A regional industrial-development agency leases machines to small leather, foam and furniture workshops, and buys them by open tender. In these workshops people still spray adhesive by hand, breathe the mist and waste glue. The agency needs a floor-standing automatic glue spraying machine. One operator loads a flat sheet of leather, cloth, foam or card at the front. The machine moves a spray gun along a taught path and draws the mist away.

The adhesives are water-based or otherwise not classed as flammable. Mist settles on everything near the gun, so it must not reach the electrical equipment or jam the motion. Cleaning and filter changes fall to the operator. Wearing parts must be ordinary trade items, since bidders also quote ten years of spares. Machines are delivered through a 1,300 mm double door and moved by hand. The electrical equipment follows IEC 60204-1.

| Need | Target or limit |
|---|---|
| Volume | 200 a year |
| Works cost | at most €3,500 |
| Sprayed area | 750 × 500 mm |
| Rapid speed, both directions | 500 mm/s |
| Gun and fittings carried | 2 kg |
| Gun lift between passes | at least 40 mm |
| Free height under the raised gun | at least 100 mm |
| Emergency stop from full speed | within 20 mm, spray shut |
| Air speed into the open front, full sheet loaded | at least 0.5 m/s |
| Height of work surface | 750 to 950 mm |
| Width × depth × height | at most 1,550 × 1,300 × 1,500 mm |
| Mass, empty | at most 260 kg |
| Person leaning, 20 mm from the front edge | 400 N |
| Load on the work surface | 200 N |
| Glue per filling | at least 7 litres, fed at up to 0.4 MPa |
| Electrical supply | 220 V, 50 Hz, at most 1 kW |
| Compressed air | 0.5 to 0.6 MPa |
| Exhaust duct | 150 mm |

**Design reasoning**

**What the loads really are**

Spraying puts almost no force on the gun. The motion loads are inertia and weight: 2 kg at the gun, and about 12.7 kg for the whole gantry by estimate. The cabinet's hardest case is a person leaning on the front edge. The hardest environment is glue mist on rails and belts.

**Move the gun, keep the sheet still**

A moving table under a fixed bridge would be simple. But a table 780 mm deep that travels 500 mm sweeps 1,280 mm, before any front shelf or duct, and the limit is 1,300. So the sheet lies still and a gantry moves over it.

The table is 935 × 780 mm, at a height of 835 mm. It lies in a 940 mm bay between two pedestals. The left one is 165 mm wide and holds the air equipment; the right one is 245 mm wide and holds the electrics. Their tops form shoulders at 970 mm that carry the gantry's rails. This leaves 122 mm under the raised gun's air cap. The glue pot stands in the open bay below.

**One belt module, used three times**

A ball screw of 10 mm lead would need 3,000 rpm for 500 mm/s, where a stepper has little torque left. A 15-tooth pulley of 5 mm pitch moves the belt 75 mm a turn, so 400 rpm is enough. Steppers with encoders then do the work of dearer servos.

All three modules share one aluminium extrusion, 45 × 52 mm. Each machine uses 2 × 650 + 970 mm, about 450 m a year, so one die serves everything. The lengths follow from the travel. On X, 750 mm of travel, a 120 mm carriage and 50 mm at each end for posts, buffers and 5 mm of clearance make 970.

The rail lies inside the channel. Two strips roof it and leave an 11 mm slot for the saddle's 8 mm web. The 15 mm belt runs above that slot and covers it.

**Front to rear: one motor for two sides**

Two motors would cost a second drive and could rack the beam if one lost its place. One 3 N m motor drives the right module, and a 12 mm cross shaft drives the left. Half the torque twists the 925 mm shaft by 0.0086 rad, or 0.1 mm at the belt. Clamp couplings let the beam be squared at assembly.

At the 11.9 mm pitch radius, 3 N m gives 250 N. About 150 N should remain at 400 rpm, which is to be tested. Accelerating 12.7 kg at 5 m/s² takes 64 N plus friction.

**Left to right: the beam**

The X module lies on its side with its open face forward. The head weighs about 4 kg with payload. Over 894 mm between supports it bends the profile by 40 × 894³ / (48 × 69,000 × 190,000) = 0.05 mm. The open channel also twists, by about 2,300 × 447 / (26,000 × 8,000) = 0.005 rad. That is about 1 mm at the lowered nozzle, which spraying tolerates. At 120 mm ahead of the rail it loads the guide with about 5 N m, against tens of N m for a long 15 mm block. A 1.2 N m motor gives 100 N at standstill and about 70 N at speed; 4 kg at 5 m/s² needs 20 N.

**Up and down: air, not a third motor**

The gun only needs a raised and a lowered position. A screw axis would add a motor, a drive and a brake. A slide-table cylinder with two 16 mm bores and 50 mm of stroke lifts with 2 × (201 − 50) mm² × 0.5 MPa = 151 N, against about 25 N of weight with the slide. Its guide is rated at 15 N m. Short of a crash, the hardest case is the X motor's full 100 N on the 4 kg head, or 25 m/s². On 2 kg at about 150 mm, with the weight at 45 mm, that adds up to some 8 N m. A crash stops it within 3 mm and peaks at some 25 N m, so softer buffers are needed. A slot in the gun bracket sets the spray height.

**Drawing the mist down**

Suction from the rear would pull mist across the beam. Instead the table has 924 vents of 6 mm, with four card-framed filters directly beneath and a suction box under those. A full sheet leaves about 210 cm² open. At 920 m³/h the vents take about 225 Pa, the filters 65 and the duct 145, or 435 in all. The blower gives 520 Pa at that flow, a fifth more, since the losses are estimates and filters clog. One for 800 m³/h at 330 Pa would draw only 0.44 m/s into the front, against the 0.5 needed. A 250 mm wheel is what fits the suction box, so an electronically commutated (EC) motor turns it at about 3,200 rpm, which a plain mains motor can't reach at 50 Hz.

The vents are punched with a cluster tool, since a laser would have to pierce 924 times. The table is 2 mm steel on three 20 × 40 mm tube ribs. With 200 N in its middle, one rib sags 0.5 mm.

**A cabinet without press tools**

At 200 a year, dedicated press tools don't pay. The cabinet is 1.5 mm sheet, laser cut, folded and welded, on a base of 40 mm square tube. Thicker skins would add weight to a machine that is moved by hand, so stiffness comes from folds. Welding distorts sheet, so the seats for the Y modules are drilled and reamed through one jig afterwards. Each module is laid against two pins and shimmed level.

The front shelf is 3 mm steel on a 40 × 40 × 3 mm tube. A person leaning acts 122 mm ahead of the tube's flat. Spread over 245 mm of shelf, that gives 133 MPa, against a yield of 235. The screws behind pull with about 2.2 kN; even one M4 alone would see 250 MPa.

**Keeping glue away from the electrics**

A sealed deck at 750 mm closes the electrical compartment. Only cables enter it, through glands and a membrane plate. Its door closes on a gasket all round, and filtered vents open to the rear, outside the hood. Cables, air tubes and the glue hose rise through the right shoulder and reach the head through two drag chains.

**Stopping**

Cutting motor power at once would let the gantry coast. The stop relay first blocks the step signals, so the motors brake, and drops every valve. After 0.3 s it cuts the 48 V. Braking with 150 N takes 0.5² × 12.7 / (2 × 150) = 11 mm and about 40 ms. The gun's valves are fed through the fan switch, so it can't spray with the extraction switched off.

The front is open, and the gantry can push with 250 N where the operator's hands lay the sheet. Before release it needs a light curtain, guarded at its sides and top and with screen and stop button outside, far enough ahead of the gun to stop the gantry and take the lift's thrust away before a hand gets there. While someone loads, it must bar every start, yet leave the raised gun its air. So the guarding is missed so far. Still to be worked out are the curtain's distance, from measured stopping and venting times, guards that keep within the 1,300 mm of depth, and the curtain's place in the stop circuit. The model doesn't have these changes yet: it still has the unguarded open front.

**Assembly and service**

The cabinet is welded and coated, then gets feet and castors. Modules are built and tensioned on the bench, then laid in. Beam, head and chains follow, then electrics, air, blower, shelf, filters, table and doors. With the feet down, the castors hang 2.5 mm clear of the floor.

The table lifts out by two hand slots and the filters follow. The blower slides out on its rear hatch. The pot lifts out for filling. Rails, belts, bearings and valves are trade sizes. The filters, 932 × 178 × 20 mm, aren't; the ribs and side ledges must be spaced for a stock filter.

**Check against the brief**

- Volume: met; only the extrusion and the vents need dies of their own.
- Works cost: not costed, which must be done before release. The single Y motor, steppers, air lift, shared extrusion and folded sheet serve it; the strong blower and the light curtain add to it.
- Sprayed area: met, 750 × 500 mm.
- Speed: 500 mm/s by calculation; to be tested.
- Carried 2 kg: met by calculation on all three axes, save in a crash.
- Lift: met, 50 mm. Free height: met, 122 mm, and 114 mm with the gun set lowest in its slot.
- Stop: 11 mm of braking calculated on Y, plus 0.5 mm for each millisecond the relay takes, so 18 ms at most; its data and the needle's closing time are to be checked, and the stop tested on both axes.
- Air speed: not shown. The front opening is 940 × 135 + 1,250 × 305 mm, or 0.51 m², so 0.5 m/s needs 914 m³/h, and the blower gives 920 with pressure to spare, but on estimated losses and without leaks. Air speed is to be measured with used filters, and with the light curtain's guards in place; if it falls short, a stronger blower or a smaller opening is needed.
- Work height: met, 835 mm.
- Size: met, 1,376 mm over the door hinges, 1,150 over shelf and duct spigot, 1,337 over the screen.
- Mass: about 230 kg estimated, without the light curtain and its guards; to be weighed with them.
- Leaning: met by calculation in front of the bay. In front of the pedestals, where the shelf's screws are up to 280 mm apart, to be tested.
- Load on the work surface: met by calculation; the vented sheet between ribs sees 200 × 179 / 4 / 91 = 98 MPa, and yields at 140 or more.
- Glue: volume met, the liner holds about 8.7 litres. Feeding at 0.4 MPa isn't, since the relief valve opens there; it and the pot need a higher rating.
- Electrical supply: met. 350 W for motors, 77 W for control and 380 W for the blower make about 880 W with supply losses.
- Compressed air: met; at 0.5 MPa the lift has about six times the force it needs, and the pot takes at most 0.4 MPa.
- Duct: met, 150 mm.
- Delivery: met; it rolls through the 1,300 mm door sideways, being 1,150 mm deep.
- Wearing parts: missed for the filters, which must become a stock size.
- Mist: missed in the hood, where motors, lamp and needle valve need covers or sealed types; that rails and belts stay free is to be tested.
- IEC 60204-1: not shown; circuits to be checked against it, and earth continuity, insulation and stop function to be tested on every machine.

Weak spots still open: the gantry has 22 times the Y rotor's inertia (18 against 0.8 kg cm²), so the drive needs careful tuning or a heavier rotor. The draught won't hold light sheets down; they need clips, which aren't drawn. When the air is dumped the gun sinks, though it stays over 60 mm above the table; it could catch a hand on thick foam, so the lift needs a lock. The motors stand in the hood, so this isn't a machine for flammable solvents.

design.py (build123d, millimetres) builds the pieces and their assembly, and ends with product, the parts list, where each made piece names the folder of its shop programs. Its other words: bodies: what moves as one, the first standing still; joins: how the copies of a body hold; joints: a tree, each at 0 in the pose drawn; after: joints that move first; holds_by: the pair that keeps a setting, or hand, or load; loops: pins that close a linkage; couples: gears, screws, belts and cables; cables: drawn only; order: each copy with the way it comes from, and how far; show: about six seconds of the product at work; yearly: how many are made in a year; spec: the ratings, loads, sizes and flows of such a product; drives: what moves each axis; tools: tool points with their payload. Part 1 of 5:

FILE: design.py
"""CNC glue spraying machine, 750 x 500 mm: a welded cabinet with a down-draught table, a belt-driven gantry, an air lift and a spray gun."""

import math

from build123d import *


# ---------------------------------------------------------------- sizes

# Sheet and screws
T = 1.5  # cabinet sheet, and its inner bend radius
BEND = 2 * T  # what a square bend takes from each outer face
RELIEF = 1  # a bend relief reaches so far past the bend
PITCH = {3: 0.5, 4: 0.7, 5: 0.8, 6: 1, 8: 1.25, 12: 1.75}
CLEAR = {3: 3.4, 4: 4.5, 5: 5.5, 6: 6.6, 8: 9}
CLINCH_HOLE = {3: 4.2, 4: 5.4, 5: 6.4}
SUNK_HEAD = 2.24  # ISO 10642 head, in diameters
LEAD_IN = 0.4

# Cabinet
HALF, DEPTH = 675, 920
SKIRT_Z, FLOOR_Z, TABLE_Z, SHOULDER_Z, ROOF_Z = 110, 170, 835, 970, 1300
SHOULDER_Y, HOOD_Y = 145, 290
LEFT, RIGHT = -1, 1
BAY = {LEFT: -510, RIGHT: 430}
MID_X, BAY_W = (BAY[LEFT] + BAY[RIGHT]) / 2, BAY[RIGHT] - BAY[LEFT]
PEDESTAL_X = {side: (side * HALF + BAY[side]) / 2 for side in BAY}
BACK_Y = DEPTH - 2 * T  # inner face of the rear wall
POST, BROW, LIP, REAR_LAP = 50, 25, 20, 40
LEDGE_Y, LEDGE_Z = 830, 940
SHELF_T, SHELF_Y, SHELF_R = 3, -135, 110
SHELF_Z = TABLE_Z - SHELF_T
BEARER, BEARER_T = 40, 3
SHELF_SCREW_X, SHELF_SCREW_Y = (-420, -210, 0, 210, 420), 30
SHELF_CLEAT_L, SHELF_CLEAT_HOLES, SHELF_CLEAT_INSET = SHOULDER_Y - 2 * BEND, 100, 15
TABLE_FRONT, TABLE_T, TABLE_GAP = 45, 2, 2.5  # the gap takes up the weldment's scatter and the coats
TABLE_L, TABLE_W = BAY_W - 2 * TABLE_GAP, LEDGE_Y - TABLE_FRONT - 2 * TABLE_GAP
TABLE_Y = (TABLE_FRONT + LEDGE_Y) / 2
RIB_W, RIB_H = 20, 40
TABLE_FLANGE, RIB_PITCH = TABLE_T + RIB_H, (TABLE_W - 2 * TABLE_T + RIB_W) / 4
RIB_Y, FIELD_Y = [k * RIB_PITCH for k in (-1, 0, 1)], [k * RIB_PITCH for k in (-1.5, -0.5, 0.5, 1.5)]  # from the table's middle: three ribs, four fields of vents
VENT_D, VENT_PITCH, VENT_COUNT = 6, 25, (33, 7)  # in each field
HAND_SLOT, HAND_SLOTS = (110, 35), [(37.5 - TABLE_L / 2, y) for y in FIELD_Y[1:3]]  # to lift the table out by
FILTER_Z, LEDGE_ANGLE, ANGLE_T, LEDGE_L = TABLE_Z - TABLE_FLANGE, 25, 3, 715  # the ledges that carry the filters
PLENUM_Y, PLENUM_Z, PLENUM_LIP, PLENUM_SLOPE_Z = 460, 545, 24, 700
TRAY_X, TRAY_Y, TRAY_EDGE = (-250, 225), (12, 440), 30

# Base frame, feet and castors
TUBE, TUBE_WALL = 40, 2
FOOT_X, FOOT_Y = 640, (35, 860)
RAIL_INSET, TIE_X = 55, (BAY[LEFT], MID_X, BAY[RIGHT])
PAD_T, PAD_X, PAD_Y, PAD_NOTCH = 12, (-30, 140), (-25, 102), (50, 75)
PAD_Z = FLOOR_Z - T - TUBE - PAD_T
CASTOR_AT, CASTOR_HOLES, CASTOR_H, CASTOR_WHEEL, CASTOR_TRAIL = (95, 65), (60, 45), 114, 75, 24

# Panels and doors; the right door is like the left one
PANEL_LAP, PANEL_EDGE = 22, 11
SIDE_PANEL = ((330, 875), (825, 1255))
HOOD_PANEL = ((-587, 587), (920, 1252))
BAY_PANEL = ((-492, 412), (183, 492))
FAN_PANEL = ((MID_X - 235, MID_X + 235), (527, 812))
DOOR_L, DOOR_H, DOOR_D, DOOR_GAP, DOOR_Y, DOOR_Z = 670, 502, 16.5, 3, 473, 473
HINGE_Z, HINGE_T, HINGE_L, HINGE_W, HINGE_HOLES = 190, 5, 48, 24, (16, 14)
HINGE_PIN, HINGE_EYE, DOOR_SWING = (0, 7), 12, 187  # the open door stops on the cabinet's rear corner, not on its hinges
HINGE_X = DOOR_L / 2 + DOOR_GAP / 2
LOCK_X, LOCK_D, LOCK_FLATS = -297, 19, 16
STOP_ANGLE, STOP_L, SEAL = 20, 630, (10, 480, 3)  # the shut door squeezes the seal by a third
DOOR_FRAME, GASKET = (DOOR_L + 6 * DOOR_GAP, DOOR_H + 6 * DOOR_GAP), (10, 5)  # all round the right door
HINGE_POST_Y, HINGE_POST_L = 832, SHOULDER_Z - LIP - FLOOR_Z

# Controls
SWITCH_HOLE, GAUGE_HOLE, REGULATOR_HOLE, SOCKET_HOLE = 22.3, 53, 33.5, 12.3
GAUGES = [(PEDESTAL_X[LEFT], z) for z in (638, 464)]
REGULATORS = [(x, z - 87) for x, z in GAUGES]
MAIN_SWITCH, RESET, STOP_BUTTON = (PEDESTAL_X[RIGHT], 705), (PEDESTAL_X[RIGHT], 610), (628, 900)
*SELECTORS, SOCKET = [(PEDESTAL_X[RIGHT] + dx, 543 - 66 * row) for row in range(3) for dx in (-47, 47)]
SCREEN_AT, SCREEN_TILT, SCREEN_BOX, SCREEN_CUT = (542, 180, 1258), 20, (220, 170, 76), (192, 138)
STRIP_T, STRIP_W, STRIP_HOLES = 4, 25, (50, 5, -65)
STRIP_X = SCREEN_BOX[0] / 2 - T - STRIP_W / 2
HANGER_T, HANGER_W, HANGER_Y = 5, 22, (HOOD_Y + 16, HOOD_Y + 110)
SCREEN_CABLE, USB_Z = (55, -35), -25
LAMP_Y, LAMP_L, LAMP_STUDS, LAMP_SLOT = 350, 800, 820, 3

# Extraction, supplies and cable ways
FAN_X, FAN_D, FAN_HOLES, FAN_FLANGE, FAN_END = MID_X - 30, 150, 170, 190, 1015
FAN_OUTLET, FAN_REACH = (120, 117), 190  # the spigot beside the impeller's axis and over the feet; the flange behind the axis
SCROLL_R, SCROLL_STEP, SCROLL_Z, SCROLL_WALL = 140, 15, (40, 194), 1.5
WHEEL_D, WHEEL_EYE, WHEEL_Z, BLADES = 250, 165, (52, 152), 7
FAN_SPIGOT = (FAN_X + FAN_OUTLET[0], PLENUM_Z + T + FAN_OUTLET[1])
FILTER, FILTER_T, FILTER_RIM = (BAY_W - 2 * ANGLE_T - 2, RIB_PITCH - RIB_W - 1), 20, 12
FILTER_SEAT = (BAY_W - 2 * LEDGE_ANGLE - 2, RIB_W + 2 * FILTER_RIM)  # from ledge to ledge under each rib
GROMMET, SMALL_GROMMET = 40, 14
DECK_Z, WEEP = 750, ((150, 180), 6)  # the lid of the electrical compartment, and the slot that drains it into the bay
ENTRY, ENTRY_PITCH, ENTRY_AT = 63, 10, (555, 560)  # cable entry plates, and the place of the one in the deck
CROSS_WAY, POT_WAY, GLUE_WAY = (873, 885), (880, 512), (105, 767)  # y, z in the inner walls
FAN_GLAND, FAN_EARTH = (FAN_X - 10, 757), (FAN_X - 70, 757)  # x, z in the fan panel
MAINS_IN, FAN_LEAD, AIR_IN = (600, 260), (500, 620), (-600, 300)  # x, z in the rear wall
BREATHER, BREATHERS = 92, [(510, 350), (575, 675)]  # square holes in the rear wall: the low inlet and the high outlet of the electrical compartment
EARTHS = [(540, 260), (490, 260), (620, 400)]  # studs in the rear wall: the supply's earth core, the electrical plate's, the door's
DOOR_EARTH, POT_EARTH = (275, -130), (640, 195)  # studs in the door, and y, z in the right inner wall
PLATE_T, SPACER = 2.5, 20
PLATE_AT, PLATE, PLATE_HOLES = (480, 460), (620, 470), (570, 440)
AIR_PLATE, AIR_PLATE_HOLES = (360, 260), (330, 230)
DIN_AT, DIN_L, DIN_H = (-50, 150), 300, 7.5
ON_DIN = {"Breaker": (-165, (36, 80, 70)), "Contactor": (-105, (45, 76, 80)), "Safety relay": (-55, (22.5, 80, 90)), "Terminal strip": (25, (78, 46, 44))}
ON_PLATE = {"Mains filter": ([(190, 150)], (64, 50, 30)), "Motor drive": ([(60, 10), (190, 10)], (76, 110, 34)), "Motor supply": ([(-100, -150)], (215, 115, 30)), "Control supply": ([(120, -150)], (99, 97, 30))}
LUG, LUG_T = 7, 1.5
BOARD_AT, BOARD, BOARD_HOLES, BOARD_MIDDLE, BOARD_Z = (-130, 10), (150, 90, 1.6), (140, 80), 56, 12 - PLATE_T
AIR_FILTER_AT, DUMP_AT, AIR_BRACKET, ISLAND_AT, ISLAND_HOLES = (125, 20), (35, 20), (44, 40), (-95, 0), 96

# Belt module: x along it toward the drive end, z from its base to its carriage
MODULE_W, MODULE_H, MODULE_WALL, MODULE_FLOOR = 45, 52, 3.5, 8
Y_LENGTH, X_LENGTH = 650, 970
PORTS = [(y, z) for y in (-18.5, 18.5) for z in (4, 48)]
PORT_DEPTH, GROOVE_Z, MOUNT_W = 12, (17, 35), 26
RAIL_W, RAIL_H, RAIL_Z, RAIL_PITCH, RAIL_SEAT = 15, 10, 5, 40, 5.5  # MGN15 rail
GUIDE_L, GUIDE_W, GUIDE_H, GUIDE_HOLES = 59, 32, 16, 25  # MGN15H block
GREASE_AT, GREASE_D = (-250, 18), 8  # x and z of the port through which the block's nipple is greased
GUARD_W, GUARD_T, GUARD_Y, GUARD_Z, GUARD_HOLD, GUARD_END = 14, 2, 12.5, 36, 3.5, 0.5  # strips that roof the rail
END_L, END_H, COVER_T = 50, 56, 2
AXLE_X, AXLE_Z = 25, 35
POCKET_W, POCKET_Z, POCKET_DEPTH, POCKET_R = 22, (17, 53), 43, 5.5
TEETH, TOOTH_PITCH, PULLEY_D, PULLEY_W, PULLEY_BORE, FLANGE_D, FLANGE_T = 15, 5, 22.7, 20, 10, 28, 1.5  # HTD 5M
BELT_W, BELT_T = 15, 1.5
BELT_Z, BELT_SLOT = AXLE_Z + PULLEY_D / 2, BELT_W + 0.4
JOURNAL, BEARING_D, BEARING_W, RACES, ABUTMENT = 8, 16, 5, (10.6, 10.7), 13.5  # 688 bearing
COLLAR_D, COLLAR_T, RECESS_D = 18, 1.1, 18.5  # the flange of an F688, and the recess for it and the cap
GROUND_D, AXLE_D, END_FLOAT = JOURNAL + 0.005, JOURNAL - 0.02, 0.1  # k5 under a ring that turns, f7 under one that stands; float at each side
CAP_D, CAP_T, SPIGOT, CAP_HOLES = 38, 2.5, 1, (26, 14)
BEARING_Y, SPIGOT_D, RECESS = MODULE_W / 2 - SPIGOT - END_FLOAT - BEARING_W, RECESS_D - 0.1, SPIGOT + 0.2
COLLAR_SEAT = SPIGOT + COLLAR_T + 2 * END_FLOAT
TENSION_Y, TENSION_TRAVEL, TENSION_SEAT = 16.5, 6, 5
SHAFT_OUT, FLAT_DEPTH, FLAT_L = 42.5, 1, 10
CARRIAGE_L, CARRIAGE_W, CARRIAGE_T = 120, 56, 8
CARRIAGE_Z = MODULE_H + 1 + CARRIAGE_T
SADDLE_W, SADDLE_TOP, WEB_W, NECK_W, NECK_Z, NECK_GAP, TUNNEL = 34, 32, 8, 29, 38, 38, (17, 6)
SADDLE_Z = RAIL_Z + GUIDE_H
GUIDE_SEAT, CLAMP_SEAT = SADDLE_Z + 6.5, CARRIAGE_Z - 6.5
CLAMP_HOLES, LOAD_HOLES, DOWELS, DOWEL_DEPTH = (107, 22), (80, 36), 86, 7
DOWEL_SEAT, DOWEL_FITS = 3.97, (4.03, 4.2)  # tight in the carriage; in the plate one dowel locates and the other clocks
GRIP_X, GRIP_W, GRIP_DEPTH = [23.5 + TOOTH_PITCH * k for k in range(8)], 3, 2.2  # grooves for the belt's teeth
MOTOR, MOTOR_HOLES, MOTOR_PILOT, MOTOR_FLANGE = 57, 47.14, 38.1, 5  # NEMA 23
X_MOTOR_L, Y_MOTOR_L, MOTOR_PLUGS, PLUG_H = 76, 133, (26, 10), 6  # power and encoder plug from the far end
X_ROTOR, Y_ROTOR = (30, 36), (34, 78)  # diameter and length
MOUNT_H, MOUNT_FLOOR, MOUNT_WINDOW, MOTOR_THREAD, PILOT_BORE = 45, 6, 25, 12.5, MOTOR_PILOT + 0.1
BUFFERS, BUFFER_D, BUFFER_H, BUFFER_THREAD, BUFFER_POST = [(y, 27.5) for y in (-13.5, 13.5)], 10, 10, 7, 35  # on posts in the X module; all stand 5 past the travel
SENSOR_Z, SENSOR_FOOT, SENSOR_T, Y_HOME, X_HOME = (22, 30), 18, 6, 305, -428

# Gantry
SPAN, Y_MID = 1014, 530
Y_MODULE_X = {side: MID_X + side * SPAN / 2 for side in BAY}
FOOT_T, FOOT_PLATE, FOOT_HOLES, FOOT_SPAN = 6, (68, 64), 56, 560
SEAT_T, SEAT_W, SEAT_L, SEAT_WINDOW = 6, 68, 640, 8  # the seats are drilled in a jig after welding, through windows in the shoulders
DATUM_D, DATUM_SEAT, DATUM_SPAN = 6, 5.97, 440  # two pins, reamed in the same jig, against which each Y module is laid
Y_TRAVEL, X_TRAVEL = 500, 750
Z_TRAVEL = 50
BEAM_Y, HEAD_X = 435, 160  # where the carriages stand
RISER_T, RISER_X, RISER_Y, RISER_STEP = 8, (-30, 95), 50, (28, -18)
RISER_Z = SHOULDER_Z + FOOT_T + CARRIAGE_Z
BEAM_Z, BEAM_BACK = RISER_Z + RISER_T + MODULE_W / 2, BEAM_Y + MODULE_H / 2
CLEAT_L, CLEAT_T, CLEAT_X, CLEAT_HOLES, CLEAT_FEET, CLEAT_THREAD = 70, 12, 60, 36, 54, 13.5
CROSS_D, CROSS_L = 12, SPAN - 2 * SHAFT_OUT - 4
TROUGH_X, TROUGH_W, TROUGH_Z, TROUGH_WALLS = (-560, 450), 72, 1067, (23, 10)
TROUGH_Y = BEAM_BACK + CLEAT_T
CHAIN_H, CHAIN_WAY, CHAIN_PLATE, CHAIN_END, CHAIN_HOLES = 19, (30, 15), 3, (25, 54), 42
CHAIN_PITCH, CHAIN_PIN, CHAIN_STUD, STUD_R, CHAIN_PLAY, KNUCKLE, END_PIVOT = 25, 6, 2.5, 6.3, 0.1, 10, 28
CHAIN_LINKS, CHAIN_LEAST_R = {"X": 26, "Y": 16}, {"X": 38, "Y": 28}
X_CHAIN_R, X_CHAIN_Y, X_CHAIN_ENDS = 55, TROUGH_Y + 30, (MID_X + 40, HEAD_X - 35)
Y_CHAIN_X, Y_CHAIN_ENDS = 545, (570, BEAM_Y + 35)
Y_CHAIN_R = (RISER_Z + RISER_T - SHOULDER_Z) / 2
CHAIN_WELL, MOTOR_WELL, POST_WELL = (Y_CHAIN_X, 615), (600, 800), (646, 325)  # cable ways in the right shoulder

# Head: x from its middle, z from the floor
HEAD_T, HEAD_FOOT, HEAD_W, HEAD_TOP = 8, (100, 50), 60, 1203
HEAD_Y = BEAM_BACK - CARRIAGE_Z - HEAD_T
CYLINDER, CYLINDER_Z, CYLINDER_HOLES = (58, 25, 103), 1097, [(x, z) for x in (-24.5, 24.5) for z in (1112, 1185)]  # air slide table 16 x 50
BORE, ROD_D, RODS, CYLINDER_THREAD = 16, 8, 24, 10
YOKE_Z, YOKE_T, SLIDE_T, SLIDE_GUIDE = 1082, 8, 12, (22, 6)  # the table, its end plate and its ball guide
SLIDE_HOLES = [(x, z) for x in (-18, 18) for z in (1100, 1128)]
ROD_Y, SLIDE_Y = HEAD_Y - CYLINDER[1] / 2, HEAD_Y - CYLINDER[1] - SLIDE_T
LIFT_T, LIFT_X, LIFT_Z, LIFT_NECK = 5, (-45, 82), (1010, 1066), (52, 1136)
LIFT_Y = SLIDE_Y - LIFT_T
GUN_Y, NOZZLE_Z, GUN_LUG, POST_D, POST_L, STUD_L = 322, 958, (-28, 75), 16, 47, 18
POST_SLOT = 24
NEEDLE_VALVE, VALVE_HOLES, VALVE_T = (60, 1050), 20, 20
ARM_T, ARM_W, ARM_R, ARM_HOLES = 5, 40, 7.5, [(x, 1135) for x in (-10, 10)]
ARM_Z = TROUGH_Z + 2 * X_CHAIN_R

# Pressure pot
POT_AT, POT_R, POT_H, POT_RIM, POT_TURN = (-22, 172), 120, 258, 133, 33
LID_Z, LID_RIM, LID_DOME = POT_H + 3, 11, 34
CLAMP_PIVOT, CLAMP_SCREW_R, CLAMP_TOP = (134, POT_H - 34), 122, LID_Z + 44
POT_AIR, POT_GLUE = (-59, 14), (59, -14)
POT_TAG = Rot(0, 0, 50) * Pos(POT_R, 0, 22)  # its earth tag

# ---------------------------------------------------------------- features

CUT = Mode.SUBTRACT
UPWARD = (Align.CENTER, Align.CENTER, Align.MIN)
FRONT = Plane.XZ  # x and z, offset toward the viewer
SIDE = Plane.YZ  # y and z, offset to the right
CENTRE = [(0, 0)]


def about(size, middle=0):
    return (middle - size / 2, middle + size / 2)


def corners(sizes, middle=(0, 0)):
    return [(x, y) for x in about(sizes[0], middle[0]) for y in about(sizes[1], middle[1])]


def pair(distance, middle=(0, 0)):
    return [(x, middle[1]) for x in about(distance, middle[0])]


def block(xs, ys, zs, mode=Mode.ADD):
    """A box between two values of x, y and z."""
    with Locations((min(xs), min(ys), min(zs))):
        Box(*(abs(b - a) for a, b in (xs, ys, zs)), align=Align.MIN, mode=mode)


def rod(d, span, plane=Plane.XY, spots=CENTRE, mode=Mode.ADD):
    """Cylinders at the spots of a plane, between two offsets from it."""
    with Locations(*[plane.location * Pos(x, y, min(span)) for x, y in spots]):
        Cylinder(d / 2, abs(span[1] - span[0]), align=UPWARD, mode=mode)


def holes(d, span, plane=Plane.XY, spots=CENTRE):
    rod(d, span, plane, spots, CUT)


def tapped(d, face, depth, plane=Plane.XY, spots=CENTRE):
    """Blind threads, downward from a face if depth is positive, with three pitches of core hole under them."""
    holes(d, (face, face - depth), plane, spots)
    holes(round(d - PITCH[d], 1), (face, face - depth - math.copysign(3 * PITCH[d], depth)), plane, spots)


def countersunk(d, face, depth, spots):
    with Locations(*[(x, y, face) for x, y in spots]):
        CounterSinkHole(CLEAR[d] / 2, SUNK_HEAD * d / 2, depth, 90)


def prism(sketch, span, plane=Plane.XY, mode=Mode.ADD):
    extrude(plane.offset(min(span)) * sketch, amount=abs(span[1] - span[0]), dir=plane.z_dir, mode=mode)


def lathe(profile, plane=Plane.XY, mode=Mode.ADD):
    """A profile of (radius, offset) revolved about the plane's normal."""
    revolve(plane * (Plane.XZ * outline(profile)), Axis(plane.origin, plane.z_dir), mode=mode)


def lead_in(d, face, way, plane=Plane.XY, spots=CENTRE):
    """The chamfer at a bore's mouth; way is +1 if the face looks along the plane's normal."""
    for x, y in spots:
        lathe([(0, face), (d / 2 + LEAD_IN, face), (d / 2, face - way * LEAD_IN), (0, face - way * LEAD_IN)], Plane(plane.location * Pos(x, y)), CUT)


def outline(points, radius=0):
    with BuildSketch() as sketch:
        Polygon(*points, align=None)
        if radius:
            fillet(sketch.vertices(), radius)
    return sketch.sketch


def rounded(xs, ys, radius):
    return outline([(xs[0], ys[0]), (xs[1], ys[0]), (xs[1], ys[1]), (xs[0], ys[1])], radius)


def slot(middle, travel, width, angle=0):
    with BuildSketch() as sketch:
        with Locations(middle):
            SlotCenterToCenter(travel, width, rotation=angle)
    return sketch.sketch


def hexagon(flats, middle=(0, 0)):
    with BuildSketch() as sketch:
        with Locations(middle):
            RegularPolygon(flats / 2, 6, major_radius=False)
    return sketch.sketch


def bent(points, t=T, r=T):
    """The section of a sheet that is bent along this middle line, with the inner radius r."""
    line = [Vector(p) for p in points]
    ways = [(b - a).normalized() for a, b in zip(line, line[1:])]
    normals = [Vector(-w.Y, w.X) for w in ways]
    mitres = [normals[0], *[(m + n) / (1 + m.dot(n)) for m, n in zip(normals, normals[1:])], normals[-1]]
    faces = {side: [p + m * (side * t / 2) for p, m in zip(line, mitres)] for side in (1, -1)}
    with BuildSketch() as sketch:
        with BuildLine():
            for side, face in faces.items():
                FilletPolyline(*face, radius=[r if side * a.cross(b).Z > 0 else r + t for a, b in zip(ways, ways[1:])])
            for end in (0, -1):
                Line(faces[1][end], faces[-1][end])
        make_face()
    return sketch.sketch


def pan(length, width, depth):
    """A sheet with its face at z = 0 and four sides folded down, lapped at the corners."""
    for size, other, plane in ((length, width, FRONT), (width, length, SIDE)):
        a = (size - T) / 2
        prism(bent([(-a, -depth), (-a, -T / 2), (a, -T / 2), (a, -depth)]), about(other - 2 * BEND), plane)
    for way in (-1, 1):
        block(about(T, way * (length - T) / 2), about(width - 0.4), (-depth, -BEND - T))
        block(about(length - 2 * T - 0.4), about(T, way * (width - T) / 2), (-depth, -BEND - T))


def opening(panel):
    """The opening behind a screwed panel."""
    return rounded(*[(a + PANEL_LAP, b - PANEL_LAP) for a, b in panel], 3)


def panel_screws(panel, columns):
    (u0, u1), (v0, v1) = [(a + PANEL_EDGE, b - PANEL_EDGE) for a, b in panel]
    return [(u0 + (u1 - u0) * k / (columns - 1), v) for k in range(columns) for v in (v0, v1)]


def rail_holes(length):
    count = length // RAIL_PITCH
    return [((k - (count - 1) / 2) * RAIL_PITCH, 0) for k in range(count)]


def rail_screws(length):
    """Every second hole, from both ends inward."""
    return [(way * x, y) for x, y in rail_holes(length)[:length // RAIL_PITCH // 2:2] for way in (1, -1)]


# Hole patterns that two pieces share
TRAY_SCREWS = [(x, y) for x in (TRAY_X[0] + TRAY_EDGE, TRAY_X[1] - TRAY_EDGE) for y in (TRAY_Y[0] + TRAY_EDGE, TRAY_Y[1] - TRAY_EDGE)]
SHELF_SCREWS = [(MID_X + x, SHELF_SCREW_Y) for x in SHELF_SCREW_X] + corners((2 * (HALF - T - SHELF_CLEAT_INSET), SHELF_CLEAT_HOLES), (0, SHOULDER_Y / 2))
HANGER_SCREWS = [(x, y) for x in about(2 * STRIP_X, SCREEN_AT[0]) for y in HANGER_Y]
SEAT_SCREWS = corners((FOOT_HOLES, FOOT_SPAN))
DATUM_PINS = [((MODULE_W + DATUM_D) / 2, y) for y in about(DATUM_SPAN)]
CAP_SCREWS = corners(CAP_HOLES, (AXLE_X, AXLE_Z))
FAN_STUDS = corners((FAN_HOLES, FAN_HOLES), FAN_SPIGOT)
ENTRY_HOLES = [(ENTRY_PITCH * (i - 1.5), ENTRY_PITCH * (j - 1.5)) for j in range(4) for i in range(4)]
CLEAT_SCREWS = corners((CLEAT_HOLES, MOUNT_W))
CLEAT_SPAN = SPAN - 2 * CLEAT_X
Y_MOUNTS, X_MOUNTS = about(FOOT_SPAN), [x for cleat in about(CLEAT_SPAN) for x in about(CLEAT_HOLES, cleat)]
Y_CHAIN_SCREWS = [pair(CHAIN_HOLES, (Y_CHAIN_X, y - CHAIN_END[0] / 2)) for y in Y_CHAIN_ENDS]
X_CHAIN_SCREWS = [[(x - CHAIN_END[0] / 2, y) for y in about(CHAIN_HOLES, X_CHAIN_Y)] for x in X_CHAIN_ENDS]
DEVICE_SCREWS = [spot for spots, size in ON_PLATE.values() for at in spots for spot in pair(size[0] + 2 * LUG, at)]
BOARD_POSTS = corners(BOARD_HOLES) + [(0, y) for y in about(BOARD_MIDDLE)]
BOARD_SCREWS = [(BOARD_AT[0] + x, BOARD_AT[1] + y) for x, y in BOARD_POSTS]
DIN_SCREWS = pair(DIN_L - 20, DIN_AT)
AIR_SCREWS = [spot for u, v in (AIR_FILTER_AT, DUMP_AT) for spot in pair(AIR_BRACKET[0], (u, v + AIR_BRACKET[1]))] + pair(ISLAND_HOLES, ISLAND_AT)
VENTS = [((i - (VENT_COUNT[0] - 1) / 2) * VENT_PITCH, y + (j - (VENT_COUNT[1] - 1) / 2) * VENT_PITCH) for y in FIELD_Y for j in range(VENT_COUNT[1]) for i in range(VENT_COUNT[0])]
SCREEN = Pos(*SCREEN_AT) * Rot(90 - SCREEN_TILT, 0, 0)

# ---------------------------------------------------------------- cabinet


def side_wall(side):
    """The outer skin: its folded edges are the fronts of pedestal, shoulder and hood post."""
    x, top = side * (HALF - T / 2), ROOF_Z - T
    skin = about(T, x)
    with BuildPart() as wall:
        prism(outline([(BEND, SKIRT_Z), (DEPTH - BEND, SKIRT_Z), (DEPTH - BEND, top), (HOOD_Y + BEND, top), (HOOD_Y + BEND, SHOULDER_Z + T),
                       (HOOD_Y + BEND + RELIEF, SHOULDER_Z + T), (HOOD_Y + BEND + RELIEF, SHOULDER_Z), (SHOULDER_Y + BEND, SHOULDER_Z), (SHOULDER_Y + BEND, TABLE_Z),
                       (SHOULDER_Y + BEND + RELIEF, TABLE_Z), (SHOULDER_Y + BEND + RELIEF, SHELF_Z), (BEND, SHELF_Z)]), skin, SIDE)
        for y, span in ((0, (SKIRT_Z, SHELF_Z)), (SHOULDER_Y, (TABLE_Z, SHOULDER_Z))):
            prism(bent([(x, y + 2 * BEND), (x, y + T / 2), (BAY[side], y + T / 2)]), span)
        jamb = side * (HALF - POST + T / 2)
        prism(bent([(x, HOOD_Y + 2 * BEND), (x, HOOD_Y + T / 2), (jamb, HOOD_Y + T / 2), (jamb, HOOD_Y + POST)]), (SHOULDER_Z + T, top))
        prism(bent([(x, DEPTH - 2 * BEND), (x, DEPTH - T / 2), (side * (HALF - REAR_LAP), DEPTH - T / 2)]), (SKIRT_Z, top))
        prism(opening(SIDE_PANEL), skin, SIDE, CUT)
        prism(rounded(about(DOOR_L + 2 * DOOR_GAP, DOOR_Y), about(DOOR_H + 2 * DOOR_GAP, DOOR_Z), 2), skin, SIDE, CUT)
        holes(CLINCH_HOLE[4], skin, SIDE, panel_screws(SIDE_PANEL, 2))
        holes(CLEAR[4], skin, SIDE, [(DOOR_Y + HINGE_X + HINGE_HOLES[0], z) for hinge in about(2 * HINGE_Z, DOOR_Z) for z in about(2 * HINGE_HOLES[1], hinge)])
        if side == LEFT:
            holes(GAUGE_HOLE, (0, -T), FRONT, GAUGES)
            holes(REGULATOR_HOLE, (0, -T), FRONT, REGULATORS)
        else:
            holes(SWITCH_HOLE, (0, -T), FRONT, [MAIN_SWITCH, RESET, *SELECTORS])
            block(about(3.2, MAIN_SWITCH[0]), (0, T), (MAIN_SWITCH[1], MAIN_SWITCH[1] + 13), CUT)  # IEC 60947-5-1 keyway
            holes(SOCKET_HOLE, (0, -T), FRONT, [SOCKET])
            holes(SWITCH_HOLE, (-SHOULDER_Y, -SHOULDER_Y - T), FRONT, [STOP_BUTTON])
    return wall.part


def make_left_side():
    return side_wall(LEFT)


def make_right_side():
    return side_wall(RIGHT)


def inner_wall(side):
    """The wall of the bay, folded over at the top to form the shoulder."""
    x, z, front, hem = BAY[side] + side * T / 2, SHOULDER_Z - T / 2, SHOULDER_Y + T, side * (HALF - 1.5 * T)
    skin, top = about(T, x), about(T, z)
    with BuildPart() as wall:
        prism(bent([(x, FLOOR_Z), (x, z), (hem - side * T * 1.5, z)]), (-front, -BACK_Y), FRONT)
        prism(bent([(hem - side * 2 * BEND, z), (hem, z), (hem, SHOULDER_Z - LIP)]), (-front - T, -BACK_Y), FRONT)
        block(skin, (T, front), (FLOOR_Z, SHELF_Z))
        holes(CLEAR[6], skin, SIDE, corners(PLATE_HOLES if side == RIGHT else AIR_PLATE_HOLES, PLATE_AT))
        holes(ENTRY, skin, SIDE, [CROSS_WAY])
        holes(SEAT_WINDOW, top, spots=[(Y_MODULE_X[side] + dx, Y_MID + dy) for dx, dy in SEAT_SCREWS + DATUM_PINS])
        holes(SMALL_GROMMET, skin, SIDE, [GLUE_WAY if side == RIGHT else POT_WAY])
        if side == RIGHT:
            block(skin, WEEP[0], (DECK_Z + T, DECK_Z + T + WEEP[1]), CUT)
            holes(6, skin, SIDE, [POT_EARTH])
            holes(GROMMET, top, spots=[CHAIN_WELL, MOTOR_WELL])
            holes(SMALL_GROMMET + 6, top, spots=[POST_WELL])
            holes(CLEAR[4], top, spots=Y_CHAIN_SCREWS[0])
    return wall.part


def make_left_inner_wall():
    return inner_wall(LEFT)


def make_right_inner_wall():
    return inner_wall(RIGHT)


def make_floor():
    z, edge = FLOOR_Z - T / 2, HALF - T
    with BuildPart() as floor:
        prism(outline([(-edge + 2, T), (edge - 2, T), (edge, T + 2), (edge, BACK_Y), (-edge, BACK_Y), (-edge, T + 2)]), about(T, z))
        block(about(BAY_W + 2 * T, MID_X), (0, BEND + RELIEF), about(T, z), CUT)
        prism(bent([(3 * BEND, z), (T / 2, z), (T / 2, SKIRT_Z)]), about(BAY_W, MID_X), SIDE)
        holes(CLINCH_HOLE[5], about(T, z), spots=TRAY_SCREWS)
    return floor.part


def make_rear_wall():
    skin = (-BACK_Y, -BACK_Y - T)
    with BuildPart() as wall:
        prism(rounded(about(2 * (HALF - BEND)), (SKIRT_Z, ROOF_Z - T), 0), skin, FRONT)
        for panel in (HOOD_PANEL, FAN_PANEL, BAY_PANEL):
            prism(opening(panel), skin, FRONT, CUT)
            holes(CLINCH_HOLE[4], skin, FRONT, panel_screws(panel, 3))
        holes(16.3, skin, FRONT, [MAINS_IN, FAN_LEAD, AIR_IN])  # M16 glands and bulkhead union
        holes(6, skin, FRONT, EARTHS)
        for x, z in BREATHERS:
            block(about(BREATHER, x), (BACK_Y, BACK_Y + T), about(BREATHER, z), CUT)
    return wall.part


def make_deck():
    """It shuts the electrical compartment off from the loft above it, in which the glue hose and the air tubes run."""
    inner, edge = BAY[RIGHT] + T, HALF - T
    with BuildPart() as deck:
        prism(outline([(inner, T), (edge - 2, T), (edge, T + 2), (edge, BACK_Y), (inner, BACK_Y)]), (0, T))
        block((edge - LEDGE_ANGLE - 0.5, edge), (HINGE_POST_Y - 0.5, HINGE_POST_Y + ANGLE_T + 0.5), (0, T), CUT)
        block((edge - ANGLE_T - 0.5, edge), (HINGE_POST_Y, HINGE_POST_Y + LEDGE_ANGLE + 0.5), (0, T), CUT)
        holes(ENTRY, (0, T), spots=[ENTRY_AT])
    return deck.part


def make_rear_ledge():
    """Tubes and leads cross from pedestal to pedestal inside it; its lip carries the table and the last filter."""
    face, lip, top = LEDGE_Y + T / 2, FILTER_Z - T / 2, LEDGE_Z - T / 2
    with BuildPart() as ledge:
        prism(bent([(TABLE_Y + LEDGE_L / 2, lip), (face, lip), (face, top), (BACK_Y, top)]), about(BAY_W), SIDE)
    return ledge.part


def make_roof():
    z, brow, skin = ROOF_Z - T / 2, ROOF_Z - BROW + T / 2, (ROOF_Z - T, ROOF_Z)
    with BuildPart() as roof:
        prism(rounded(about(2 * HALF), (HOOD_Y, DEPTH), BEND), skin)
        block(about(2 * (HALF - POST + T)), (HOOD_Y, HOOD_Y + BEND + RELIEF), skin, CUT)
        prism(bent([(HOOD_Y + 3 * BEND, z), (HOOD_Y + T / 2, z), (HOOD_Y + T / 2, brow), (HOOD_Y + 12, brow)]), about(2 * (HALF - POST)), SIDE)
        holes(CLINCH_HOLE[5], skin, spots=HANGER_SCREWS)
        holes(4, skin, spots=pair(LAMP_STUDS, (MID_X, LAMP_Y)))
    return roof.part


def make_plenum():
    """The suction box under the filters; the inner walls and the rear wall close it, and the blower stands in its sump."""
    front, lip, step, bottom = T + BEARER + T / 2, FILTER_Z - T / 2, PLENUM_Y + T / 2, PLENUM_Z + T / 2
    with BuildPart() as plenum:
        prism(bent([(front, lip + PLENUM_LIP), (front, lip), (front + PLENUM_LIP, lip), (step, PLENUM_SLOPE_Z), (step, bottom), (BACK_Y, bottom)]), about(BAY_W), SIDE)
    return plenum.part


def box_tube(width, height, wall, length):
    """A stock tube along x."""
    with BuildSketch(SIDE) as section:
        RectangleRounded(width, height, 2 * wall)
        RectangleRounded(width - 2 * wall, height - 2 * wall, wall, mode=CUT)
    extrude(section.sketch, amount=length / 2, both=True)


def angle_bar(leg, wall, length):
    """A stock angle along x, its heel on the axis and its legs toward +y and +z."""
    prism(outline([(0, 0), (leg, 0), (leg, wall), (wall, wall), (wall, leg), (0, leg)]), about(length), SIDE)


BASE_RAIL_L, BASE_TIE_L, RIB_L = 2 * (HALF - T), FOOT_Y[1] - FOOT_Y[0] - 2 * RAIL_INSET - TUBE, BAY_W - 2 * ANGLE_T


def make_base_rail():
    with BuildPart() as rail:
        box_tube(TUBE, TUBE, TUBE_WALL, BASE_RAIL_L)
    return rail.part


def make_base_tie():
    with BuildPart() as tie:
        box_tube(TUBE, TUBE, TUBE_WALL, BASE_TIE_L)
    return tie.part


def make_table_rib():
    with BuildPart() as rib:
        box_tube(RIB_W, RIB_H, T, RIB_L)
    return rib.part


def make_filter_seat():
    """Tacked under a rib, flush with the ledges: it carries and seals the long sides of the two filters beside it."""
    with BuildPart() as seat:
        prism(rounded(about(FILTER_SEAT[0]), about(FILTER_SEAT[1]), 1), (0, T))
    return seat.part


def make_corner_pad():
    (x0, x1), (y0, y1), (notch_x, notch_y) = PAD_X, PAD_Y, PAD_NOTCH
    with BuildPart() as pad:
        prism(outline([(x0, y0), (-x0, y0), (notch_x, -y0), (x1, -y0), (x1, y1), (notch_x, y1), (notch_x, notch_y), (x0, notch_y)], 8), about(PAD_T))
        holes(12, about(PAD_T))
        holes(8, about(PAD_T), spots=corners(CASTOR_HOLES, CASTOR_AT))
    return pad.part


def make_module_seat():
    with BuildPart() as seat:
        prism(rounded(about(SEAT_W), about(SEAT_L), 3), (0, SEAT_T))
        holes(5, (0, SEAT_T), spots=SEAT_SCREWS)
        holes(DATUM_SEAT, (0, SEAT_T), spots=DATUM_PINS)
    return seat.part


BEARER_HOLES = [(x, SHELF_SCREW_Y - T - BEARER / 2) for x in SHELF_SCREW_X]


def make_shelf_bearer():
    with BuildPart() as bearer:
        box_tube(BEARER, BEARER, BEARER_T, BAY_W)
        holes(4, (BEARER / 2 - BEARER_T, BEARER / 2), spots=BEARER_HOLES)
    return bearer.part


def make_shelf_cleat():
    """It holds the shelf down over a pedestal."""
    with BuildPart() as cleat:
        angle_bar(LEDGE_ANGLE, ANGLE_T, SHELF_CLEAT_L)
        holes(4, (0, ANGLE_T), spots=pair(SHELF_CLEAT_HOLES, (0, SHELF_CLEAT_INSET)))
    return cleat.part


def make_table_ledge():
    with BuildPart() as ledge:
        angle_bar(LEDGE_ANGLE, ANGLE_T, LEDGE_L)
    return ledge.part


def make_door_stop():
    with BuildPart() as stop:
        angle_bar(STOP_ANGLE, ANGLE_T, STOP_L)
    return stop.part


def make_door_frame():
    """Its rim is welded to the skin all round, and its face carries the gasket of the electrical compartment."""
    with BuildPart() as frame:
        pan(*DOOR_FRAME, STOP_ANGLE)
        prism(rounded(*[about(size - 2 * STOP_ANGLE) for size in DOOR_FRAME], 5), (-T, 0), mode=CUT)
    return frame.part


def make_hinge_post():
    with BuildPart() as post:
        angle_bar(LEDGE_ANGLE, ANGLE_T, HINGE_POST_L)
    return post.part


def make_shelf():
    with BuildPart() as shelf:
        with BuildSketch() as plan:
            with Locations((0, SHELF_Y)):
                Rectangle(2 * HALF, SHOULDER_Y - SHELF_Y, align=(Align.CENTER, Align.MIN))
            fillet(plan.vertices().group_by(Axis.Y)[0], SHELF_R)
        extrude(amount=SHELF_T)
        prism(rounded(about(BAY_W, MID_X), (TABLE_FRONT, LEDGE_Y), 2), (0, SHELF_T), mode=CUT)
        countersunk(4, SHELF_T, SHELF_T, SHELF_SCREWS)
    return shelf.part


def make_table():
    """The vents reach past the largest sheet on all sides, and lie the same whichever way round the table is put in."""
    edge, flat = (TABLE_W - TABLE_T) / 2, TABLE_W / 2 - 3 * TABLE_T
    fields = [-flat, *RIB_Y, flat]
    with BuildPart() as table:
        for way in (-1, 1):
            prism(bent([(way * flat, -TABLE_T / 2), (way * edge, -TABLE_T / 2), (way * edge, -TABLE_FLANGE)], TABLE_T, TABLE_T), about(TABLE_L), SIDE)
        for span in zip(fields, fields[1:]):
            vents = [Wire.make_circle(VENT_D / 2, Plane((x, y, 0))) for x, y in VENTS if span[0] < y < span[1]]
            slots = [slot(spot, HAND_SLOT[0] - HAND_SLOT[1], HAND_SLOT[1], 90).wire() for spot in HAND_SLOTS if span[0] < spot[1] < span[1]]
            extrude(Face(rounded(about(TABLE_L), span, 0).wire(), vents + slots), amount=TABLE_T, dir=(0, 0, -1), clean=False)
    return table.part


def make_pot_tray():
    with BuildPart() as tray:
        prism(rounded(TRAY_X, TRAY_Y, 3), (0, T))
        holes(CLEAR[5], (0, T), spots=TRAY_SCREWS)
    return tray.part


def screwed_panel(panel, columns):
    prism(rounded(*panel, 2), (0, T))
    holes(CLEAR[4], (0, T), spots=panel_screws(panel, columns))


def make_side_panel():
    with BuildPart() as sheet:
        screwed_panel(SIDE_PANEL, 2)
    return sheet.part


def make_hood_panel():
    with BuildPart() as sheet:
        screwed_panel(HOOD_PANEL, 3)
    return sheet.part


def make_bay_panel():
    with BuildPart() as sheet:
        screwed_panel(BAY_PANEL, 3)
    return sheet.part


def make_fan_panel():
    """The hatch of the sump. The blower is bolted to it and slides out with it."""
    with BuildPart() as sheet:
        screwed_panel(FAN_PANEL, 3)
        holes(FAN_D + 1, (0, T), spots=[FAN_SPIGOT])
        holes(5, (0, T), spots=FAN_STUDS)
        holes(16.3, (0, T), spots=[FAN_GLAND])
        holes(6, (0, T), spots=[FAN_EARTH])
    return sheet.part


def make_door():
    with BuildPart() as door:
        pan(DOOR_L, DOOR_H, DOOR_D)
        with BuildSketch():
            with Locations((LOCK_X, 0)):
                Circle(LOCK_D / 2 + 0.15)
                Rectangle(2 * LOCK_D, LOCK_FLATS + 0.3, mode=Mode.INTERSECT)  # cam lock cut-out 19 x 16
        extrude(amount=-T, mode=CUT)
        holes(6, (-T, 0), spots=[DOOR_EARTH])
        holes(CLEAR[4], (-T, 0), spots=[(HINGE_X - HINGE_HOLES[0], y) for hinge in about(2 * HINGE_Z) for y in about(2 * HINGE_HOLES[1], hinge)])
    return door.part


def make_screen_box():
    with BuildPart() as box:
        pan(*SCREEN_BOX)
        prism(rounded(about(SCREEN_CUT[0]), about(SCREEN_CUT[1]), 1), (-T, 0), mode=CUT)  # 7 inch panel cut-out
        prism(rounded(about(24), about(14, USB_Z), 2), (SCREEN_BOX[1] / 2 - T, SCREEN_BOX[1] / 2), FRONT, CUT)  # window for a USB stick
    return box.part


def make_screen_strip():
    with BuildPart() as strip:
        prism(rounded(about(STRIP_W), about(SCREEN_BOX[1] - 2 * T - 2), 1), (0, STRIP_T))
        holes(4, (0, STRIP_T), spots=[(0, y) for y in STRIP_HOLES])
    return strip.part


def make_screen_back():
    with BuildPart() as back:
        prism(rounded(about(SCREEN_BOX[0]), about(SCREEN_BOX[1]), 2), (0, T))
        holes(CLEAR[4], (0, T), spots=[(x, y) for x in about(2 * STRIP_X) for y in STRIP_HOLES])
        holes(SMALL_GROMMET, (0, T), spots=[SCREEN_CABLE])
    return back.part


def make_screen_hanger():
    """It lies on the roof and turns down behind the screen box, at the screen's tilt."""
    back = Plane(Pos(-SCREEN_AT[0], 0, 0) * SCREEN).offset(-SCREEN_BOX[2] - T - HANGER_T / 2)
    tip, z = back.from_local_coords((0, STRIP_HOLES[1] - 12)), ROOF_Z + HANGER_T / 2
    knee = tip.Y + (z - tip.Z) * math.tan(math.radians(SCREEN_TILT))
    with BuildPart() as hanger:
        prism(bent([(HANGER_Y[1] + 10, z), (knee, z), (tip.Y, tip.Z)], HANGER_T, HANGER_T), about(HANGER_W), SIDE)
        holes(CLEAR[5], about(HANGER_T, z), spots=[(0, y) for y in HANGER_Y])
        holes(CLEAR[4], about(2 * HANGER_T), back, [(0, y) for y in STRIP_HOLES[:2]])
    return hanger.part


def make_electrical_plate():
    with BuildPart() as plate:
        prism(rounded(about(PLATE[0]), about(PLATE[1]), 5), (-PLATE_T, 0))
        holes(CLEAR[6], (-PLATE_T, 0), spots=corners(PLATE_HOLES))
        holes(CLINCH_HOLE[4], (-PLATE_T, 0), spots=DEVICE_SCREWS + DIN_SCREWS)
        holes(CLINCH_HOLE[3], (-PLATE_T, 0), spots=BOARD_SCREWS)
    return plate.part


def make_air_plate():
    with BuildPart() as plate:
        prism(rounded(about(AIR_PLATE[0]), about(AIR_PLATE[1]), 5), (-PLATE_T, 0))
        holes(CLEAR[6], (-PLATE_T, 0), spots=corners(AIR_PLATE_HOLES))
        holes(CLINCH_HOLE[4], (-PLATE_T, 0), spots=AIR_SCREWS)
    return plate.part


def make_controller_board():
    with BuildPart() as board:
        prism(rounded(about(BOARD[0]), about(BOARD[1]), 0), (0, BOARD[2]))
        holes(3.2, (0, BOARD[2]), spots=BOARD_POSTS)
    return board.part


# ---------------------------------------------------------------- belt modules


def module_section():
    """An open channel: the rail lies in its floor, a groove in each wall holds a guard strip, and four ports take the end blocks' screws."""
    out, wall, lip, seat = MODULE_W / 2, MODULE_W / 2 - MODULE_WALL, NECK_W / 2 + 0.7, RAIL_W / 2 + 0.2
    grooves = [p for z in GROOVE_Z for p in ((out, z - 1), (out - 1, z - 1), (out - 1, z + 1), (out, z + 1))]
    root, (low, high) = GUARD_Y + GUARD_W / 2, about(GUARD_T + 0.1, GUARD_Z)
    jaw = root - GUARD_HOLD
    holder = [(wall, high + 1.5), (jaw, high + 1.5), (jaw, high), (root, high), (root, low), (jaw, low), (jaw, low - 1.5), (wall, low - 1.5)]
    half = [(out - 0.5, 0), (out, 0.5), *grooves, (out, MODULE_H - 0.5), (out - 0.5, MODULE_H), (lip, MODULE_H), (lip, MODULE_H - 8), (wall, MODULE_H - 10), *holder,
            (wall, MODULE_FLOOR + 2), (wall - 2, MODULE_FLOOR), (seat, MODULE_FLOOR), (seat, RAIL_Z)]
    return half + [(-y, z) for y, z in reversed(half)]


def module_profile(length, mounts, home):
    with BuildPart() as profile:
        prism(outline(module_section()), about(length), SIDE)
        holes(3.3, about(length), SIDE, PORTS)
        for end in (-1, 1):
            holes(4, (end * length / 2, end * (length / 2 - PORT_DEPTH)), SIDE, PORTS)
        holes(3, (0, RAIL_Z), spots=rail_screws(length))
        holes(5, (0, MODULE_FLOOR), spots=[(x, y) for x in mounts for y in about(MOUNT_W)])
        holes(3, (MODULE_W / 2 - MODULE_WALL, MODULE_W / 2), FRONT, [(home, z) for z in SENSOR_Z])
        holes(GREASE_D, (MODULE_W / 2 - MODULE_WALL, MODULE_W / 2), FRONT, [GREASE_AT])
    return profile.part


def make_y_profile():
    return module_profile(Y_LENGTH, Y_MOUNTS, Y_HOME)


def make_x_profile():
    return module_profile(X_LENGTH, X_MOUNTS, X_HOME)


def guard(length):
    """Two of these catch what passes beside the belt; the gap between them lies under the belt."""
    with BuildPart() as strip:
        block(about(length - 2 * GUARD_END), about(GUARD_W), about(GUARD_T))
    return strip.part


def make_y_guard():
    return guard(Y_LENGTH)


def make_x_guard():
    return guard(X_LENGTH)


def end_block():
    """What drive and idler block share: the pulley's pocket, the long screws' holes, and the threads for caps and buffers."""
    prism(rounded(about(MODULE_W), (0, END_H), 2), (0, END_L), SIDE)
    prism(rounded(about(POCKET_W), POCKET_Z, POCKET_R), (0, POCKET_DEPTH), SIDE, CUT)
    holes(CLEAR[4], (0, END_L), SIDE, PORTS)
    holes(4, about(MODULE_W), FRONT, CAP_SCREWS)
    tapped(3, 0, -BUFFER_THREAD, SIDE, BUFFERS)


def make_drive_block():
    axle = [(AXLE_X, AXLE_Z)]
    with BuildPart() as housing:
        end_block()
        holes(BEARING_D, about(MODULE_W), FRONT, axle)  # H7 seats for two F688 bearings, whose flanges the caps shut in
        for way in (-1, 1):
            holes(RECESS_D, (way * (MODULE_W / 2 - COLLAR_SEAT), way * MODULE_W / 2), FRONT, axle)
            lead_in(RECESS_D, way * MODULE_W / 2, way, FRONT, axle)
    return housing.part


def make_idler_block():
    screws = pair(2 * TENSION_Y, (0, AXLE_Z))
    with BuildPart() as housing:
        end_block()
        prism(slot((AXLE_X, AXLE_Z), TENSION_TRAVEL, JOURNAL + 0.1), about(MODULE_W), FRONT, CUT)
        for way in (-1, 1):
            holes(RECESS_D, (way * (MODULE_W / 2 - RECESS), way * MODULE_W / 2), FRONT, [(AXLE_X, AXLE_Z)])
        holes(CLEAR[4], (AXLE_X, END_L), SIDE, screws)
        holes(8, (END_L - TENSION_SEAT, END_L), SIDE, screws)
    return housing.part


def make_end_cover():
    with BuildPart() as cover:
        prism(rounded(about(MODULE_W), (0, END_H), 2), (0, COVER_T))
        holes(CLEAR[4], (0, COVER_T), spots=PORTS + pair(2 * TENSION_Y, (0, AXLE_Z)))  # the middle pair lets a key reach the tension screws
    return cover.part


CAP_PROFILE = [(ABUTMENT / 2, -SPIGOT), (SPIGOT_D / 2, -SPIGOT), (SPIGOT_D / 2, 0), (CAP_D / 2, 0), (CAP_D / 2, CAP_T - 0.5), (CAP_D / 2 - 0.5, CAP_T), (ABUTMENT / 2, CAP_T)]


def make_bearing_cap():
    with BuildPart() as cap:
        lathe(CAP_PROFILE)
        holes(CLEAR[4], (0, CAP_T), spots=corners(CAP_HOLES))
    return cap.part


def shaft_profile(near, far, journal=GROUND_D):
    """The pulley's seat between two ground journals, whose shoulders bear on the inner rings."""
    j, seat = journal / 2, PULLEY_BORE / 2
    return [(0, near), (j - 0.5, near), (j, near + 0.5), (j, -BEARING_Y), (seat, -BEARING_Y), (seat, BEARING_Y), (j, BEARING_Y), (j, far - 0.5), (j - 0.5, far), (0, far)]


def pulley_shaft(near):
    with BuildPart() as shaft:
        lathe(shaft_profile(near, SHAFT_OUT))
        block((-PULLEY_BORE, FLAT_DEPTH - PULLEY_BORE / 2), about(PULLEY_BORE), about(FLAT_L), CUT)
    return shaft.part


def make_drive_shaft():
    return pulley_shaft(-MODULE_W / 2)


def make_through_shaft():
    return pulley_shaft(-SHAFT_OUT)


def make_cross_shaft():
    with BuildPart() as shaft:
        rod(CROSS_D, about(CROSS_L), SIDE)
    return shaft.part


AXLE_END = MODULE_W / 2 - SPIGOT - 0.5


def make_idler_axle():
    with BuildPart() as axle:
        rod(AXLE_D, about(2 * AXLE_END))
        chamfer(axle.edges().filter_by(GeomType.CIRCLE), 0.5)
        holes(4, about(JOURNAL), SIDE, [(0, z) for z in about(2 * TENSION_Y)])
    return axle.part


SHIM = (10.5, JOURNAL + 0.1)

SHIM_T, SLEEVE_L = (POCKET_W - PULLEY_W) / 2 - END_FLOAT, PULLEY_W - 2 * BEARING_W - END_FLOAT  # beside and between the idler's inner rings


def distance_ring(length):
    with BuildPart() as spacer:
        rod(SHIM[0], (0, length))
        holes(SHIM[1], (0, length))
    return spacer.part


def make_idler_spacer():
    return distance_ring(SHIM_T)


def make_idler_sleeve():
    return distance_ring(SLEEVE_L)


def make_saddle():
    """It rides on the ball block. The belt returns through its tunnel, its web passes between the guards, and the belt's two ends lie in the grooves on its necks."""
    with BuildPart() as saddle:
        block(about(CARRIAGE_L), about(SADDLE_W), (SADDLE_Z, SADDLE_TOP))
        block(about(CARRIAGE_L), about(WEB_W), (SADDLE_TOP, NECK_Z))
        block(about(CARRIAGE_L), about(NECK_W), (NECK_Z, BELT_Z))
        block(about(NECK_GAP), about(SADDLE_W), (SADDLE_TOP, BELT_Z), CUT)
        block(about(CARRIAGE_L), about(TUNNEL[0]), (SADDLE_Z, SADDLE_Z + TUNNEL[1]), CUT)
        for x in GRIP_X:
            for way in (-1, 1):
                block(about(GRIP_W, way * x), about(NECK_W), (BELT_Z - GRIP_DEPTH, BELT_Z), CUT)
        holes(CLEAR[3], (SADDLE_Z, SADDLE_TOP), spots=corners((GUIDE_HOLES, GUIDE_HOLES)))
        holes(6.5, (GUIDE_SEAT, SADDLE_TOP), spots=corners((GUIDE_HOLES, GUIDE_HOLES)))
        holes(4, (NECK_Z, BELT_Z), spots=corners(CLAMP_HOLES))
    return saddle.part


def make_carriage():
    """Its rib reaches between the lips and presses the belt's ends into the saddle's grooves."""
    under = CARRIAGE_Z - CARRIAGE_T
    with BuildPart() as carriage:
        prism(rounded(about(CARRIAGE_L), about(CARRIAGE_W), 3), (under, CARRIAGE_Z))
        block(about(CARRIAGE_L), about(NECK_W), (BELT_Z, under))
        block(about(CARRIAGE_L), about(BELT_SLOT), (BELT_Z, BELT_Z + BELT_T), CUT)
        holes(CLEAR[4], (BELT_Z, CARRIAGE_Z), spots=corners(CLAMP_HOLES))
        holes(8, (CLAMP_SEAT, CARRIAGE_Z), spots=corners(CLAMP_HOLES))
        holes(5, (under, CARRIAGE_Z), spots=corners(LOAD_HOLES))
        holes(DOWEL_SEAT, (CARRIAGE_Z - DOWEL_DEPTH, CARRIAGE_Z), spots=pair(DOWELS))
        holes(3.8, (CARRIAGE_Z - DOWEL_DEPTH - 1, CARRIAGE_Z), spots=pair(DOWELS))
    return carriage.part


def make_motor_mount():
    with BuildPart() as mount:
        prism(rounded(about(MOTOR), about(MOTOR), 4), (0, MOUNT_H))
        rod(SPIGOT_D, (-SPIGOT, 0))
        holes(PILOT_BORE, (MOUNT_FLOOR, MOUNT_H))  # NEMA 23 pilot
        lead_in(PILOT_BORE, MOUNT_H, 1)
        holes(ABUTMENT, (-SPIGOT, MOUNT_FLOOR))
        holes(CLEAR[4], (0, MOUNT_FLOOR), spots=corners(CAP_HOLES))
        holes(MOUNT_WINDOW, (0, -MOTOR / 2), FRONT, [(0, MOUNT_H / 2)])
        tapped(5, MOUNT_H, MOTOR_THREAD, spots=corners((MOTOR_HOLES, MOTOR_HOLES)))
    return mount.part


def make_module_foot():
    with BuildPart() as foot:
        prism(rounded(about(FOOT_PLATE[0]), about(FOOT_PLATE[1]), 3), (0, FOOT_T))
        holes(CLEAR[5], (0, FOOT_T), spots=pair(FOOT_HOLES))
        countersunk(5, FOOT_T, FOOT_T, pair(MOUNT_W))
    return foot.part


# ---------------------------------------------------------------- beam and head

CAP_WELL = 42


def riser(side):
    """The plate between a Y carriage and the beam. The right one has a tongue for the Y chain."""
    inward = -side
    (outer, inner), (step_x, step_y) = RISER_X, RISER_STEP
    plan = [(outer, -RISER_Y), (step_x, -RISER_Y), (step_x, step_y), (inner, step_y), (inner, RISER_Y), (outer, RISER_Y)]
    if side == RIGHT:
        tongue, end = Y_MODULE_X[RIGHT] - Y_CHAIN_X - CHAIN_END[1] / 2, Y_CHAIN_ENDS[1] - BEAM_Y
        plan[-1:] = [(tongue, RISER_Y), (tongue, end - CHAIN_END[0]), (outer, end - CHAIN_END[0])]
    with BuildPart() as plate:
        prism(outline([(inward * x, y) for x, y in plan], 6), (0, RISER_T))
        holes(CAP_WELL, (0, RISER_T), spots=[(side * (X_LENGTH / 2 + AXLE_X - SPAN / 2), MODULE_H / 2 - AXLE_Z)])
        holes(CLEAR[5], (0, RISER_T), spots=corners(LOAD_HOLES[::-1]) + pair(CLEAT_FEET, (inward * CLEAT_X, (MODULE_H + CLEAT_T) / 2)))
        for d, y in zip(DOWEL_FITS, about(DOWELS)):
            holes(d, (0, RISER_T), spots=[(0, y)])
        if side == RIGHT:
            holes(CLEAR[4], (0, RISER_T), spots=[(x - Y_MODULE_X[RIGHT], y - BEAM_Y) for x, y in Y_CHAIN_SCREWS[1]])
    return plate.part


def make_left_riser():
    return riser(LEFT)


def make_right_riser():
    return riser(RIGHT)


def make_beam_cleat():
    with BuildPart() as cleat:
        block(about(CLEAT_L), about(MODULE_W), (0, CLEAT_T))
        holes(CLEAR[5], (0, CLEAT_T), spots=CLEAT_SCREWS)
        tapped(5, MODULE_W / 2, CLEAT_THREAD, FRONT, pair(CLEAT_FEET, (0, CLEAT_T / 2)))
    return cleat.part


def make_chain_trough():
    front, back, z = TROUGH_Y + T / 2, TROUGH_Y + TROUGH_W - T / 2, TROUGH_Z - T / 2
    with BuildPart() as trough:
        prism(bent([(front, TROUGH_Z + TROUGH_WALLS[0]), (front, z), (back, z), (back, TROUGH_Z + TROUGH_WALLS[1])]), TROUGH_X, SIDE)
        holes(CLEAR[5], about(T, -front), FRONT, [(x, BEAM_Z + MOUNT_W / 2) for cleat in about(CLEAT_SPAN, MID_X) for x in about(CLEAT_HOLES, cleat)])
        holes(CLEAR[4], about(T, z), spots=X_CHAIN_SCREWS[0])
    return trough.part
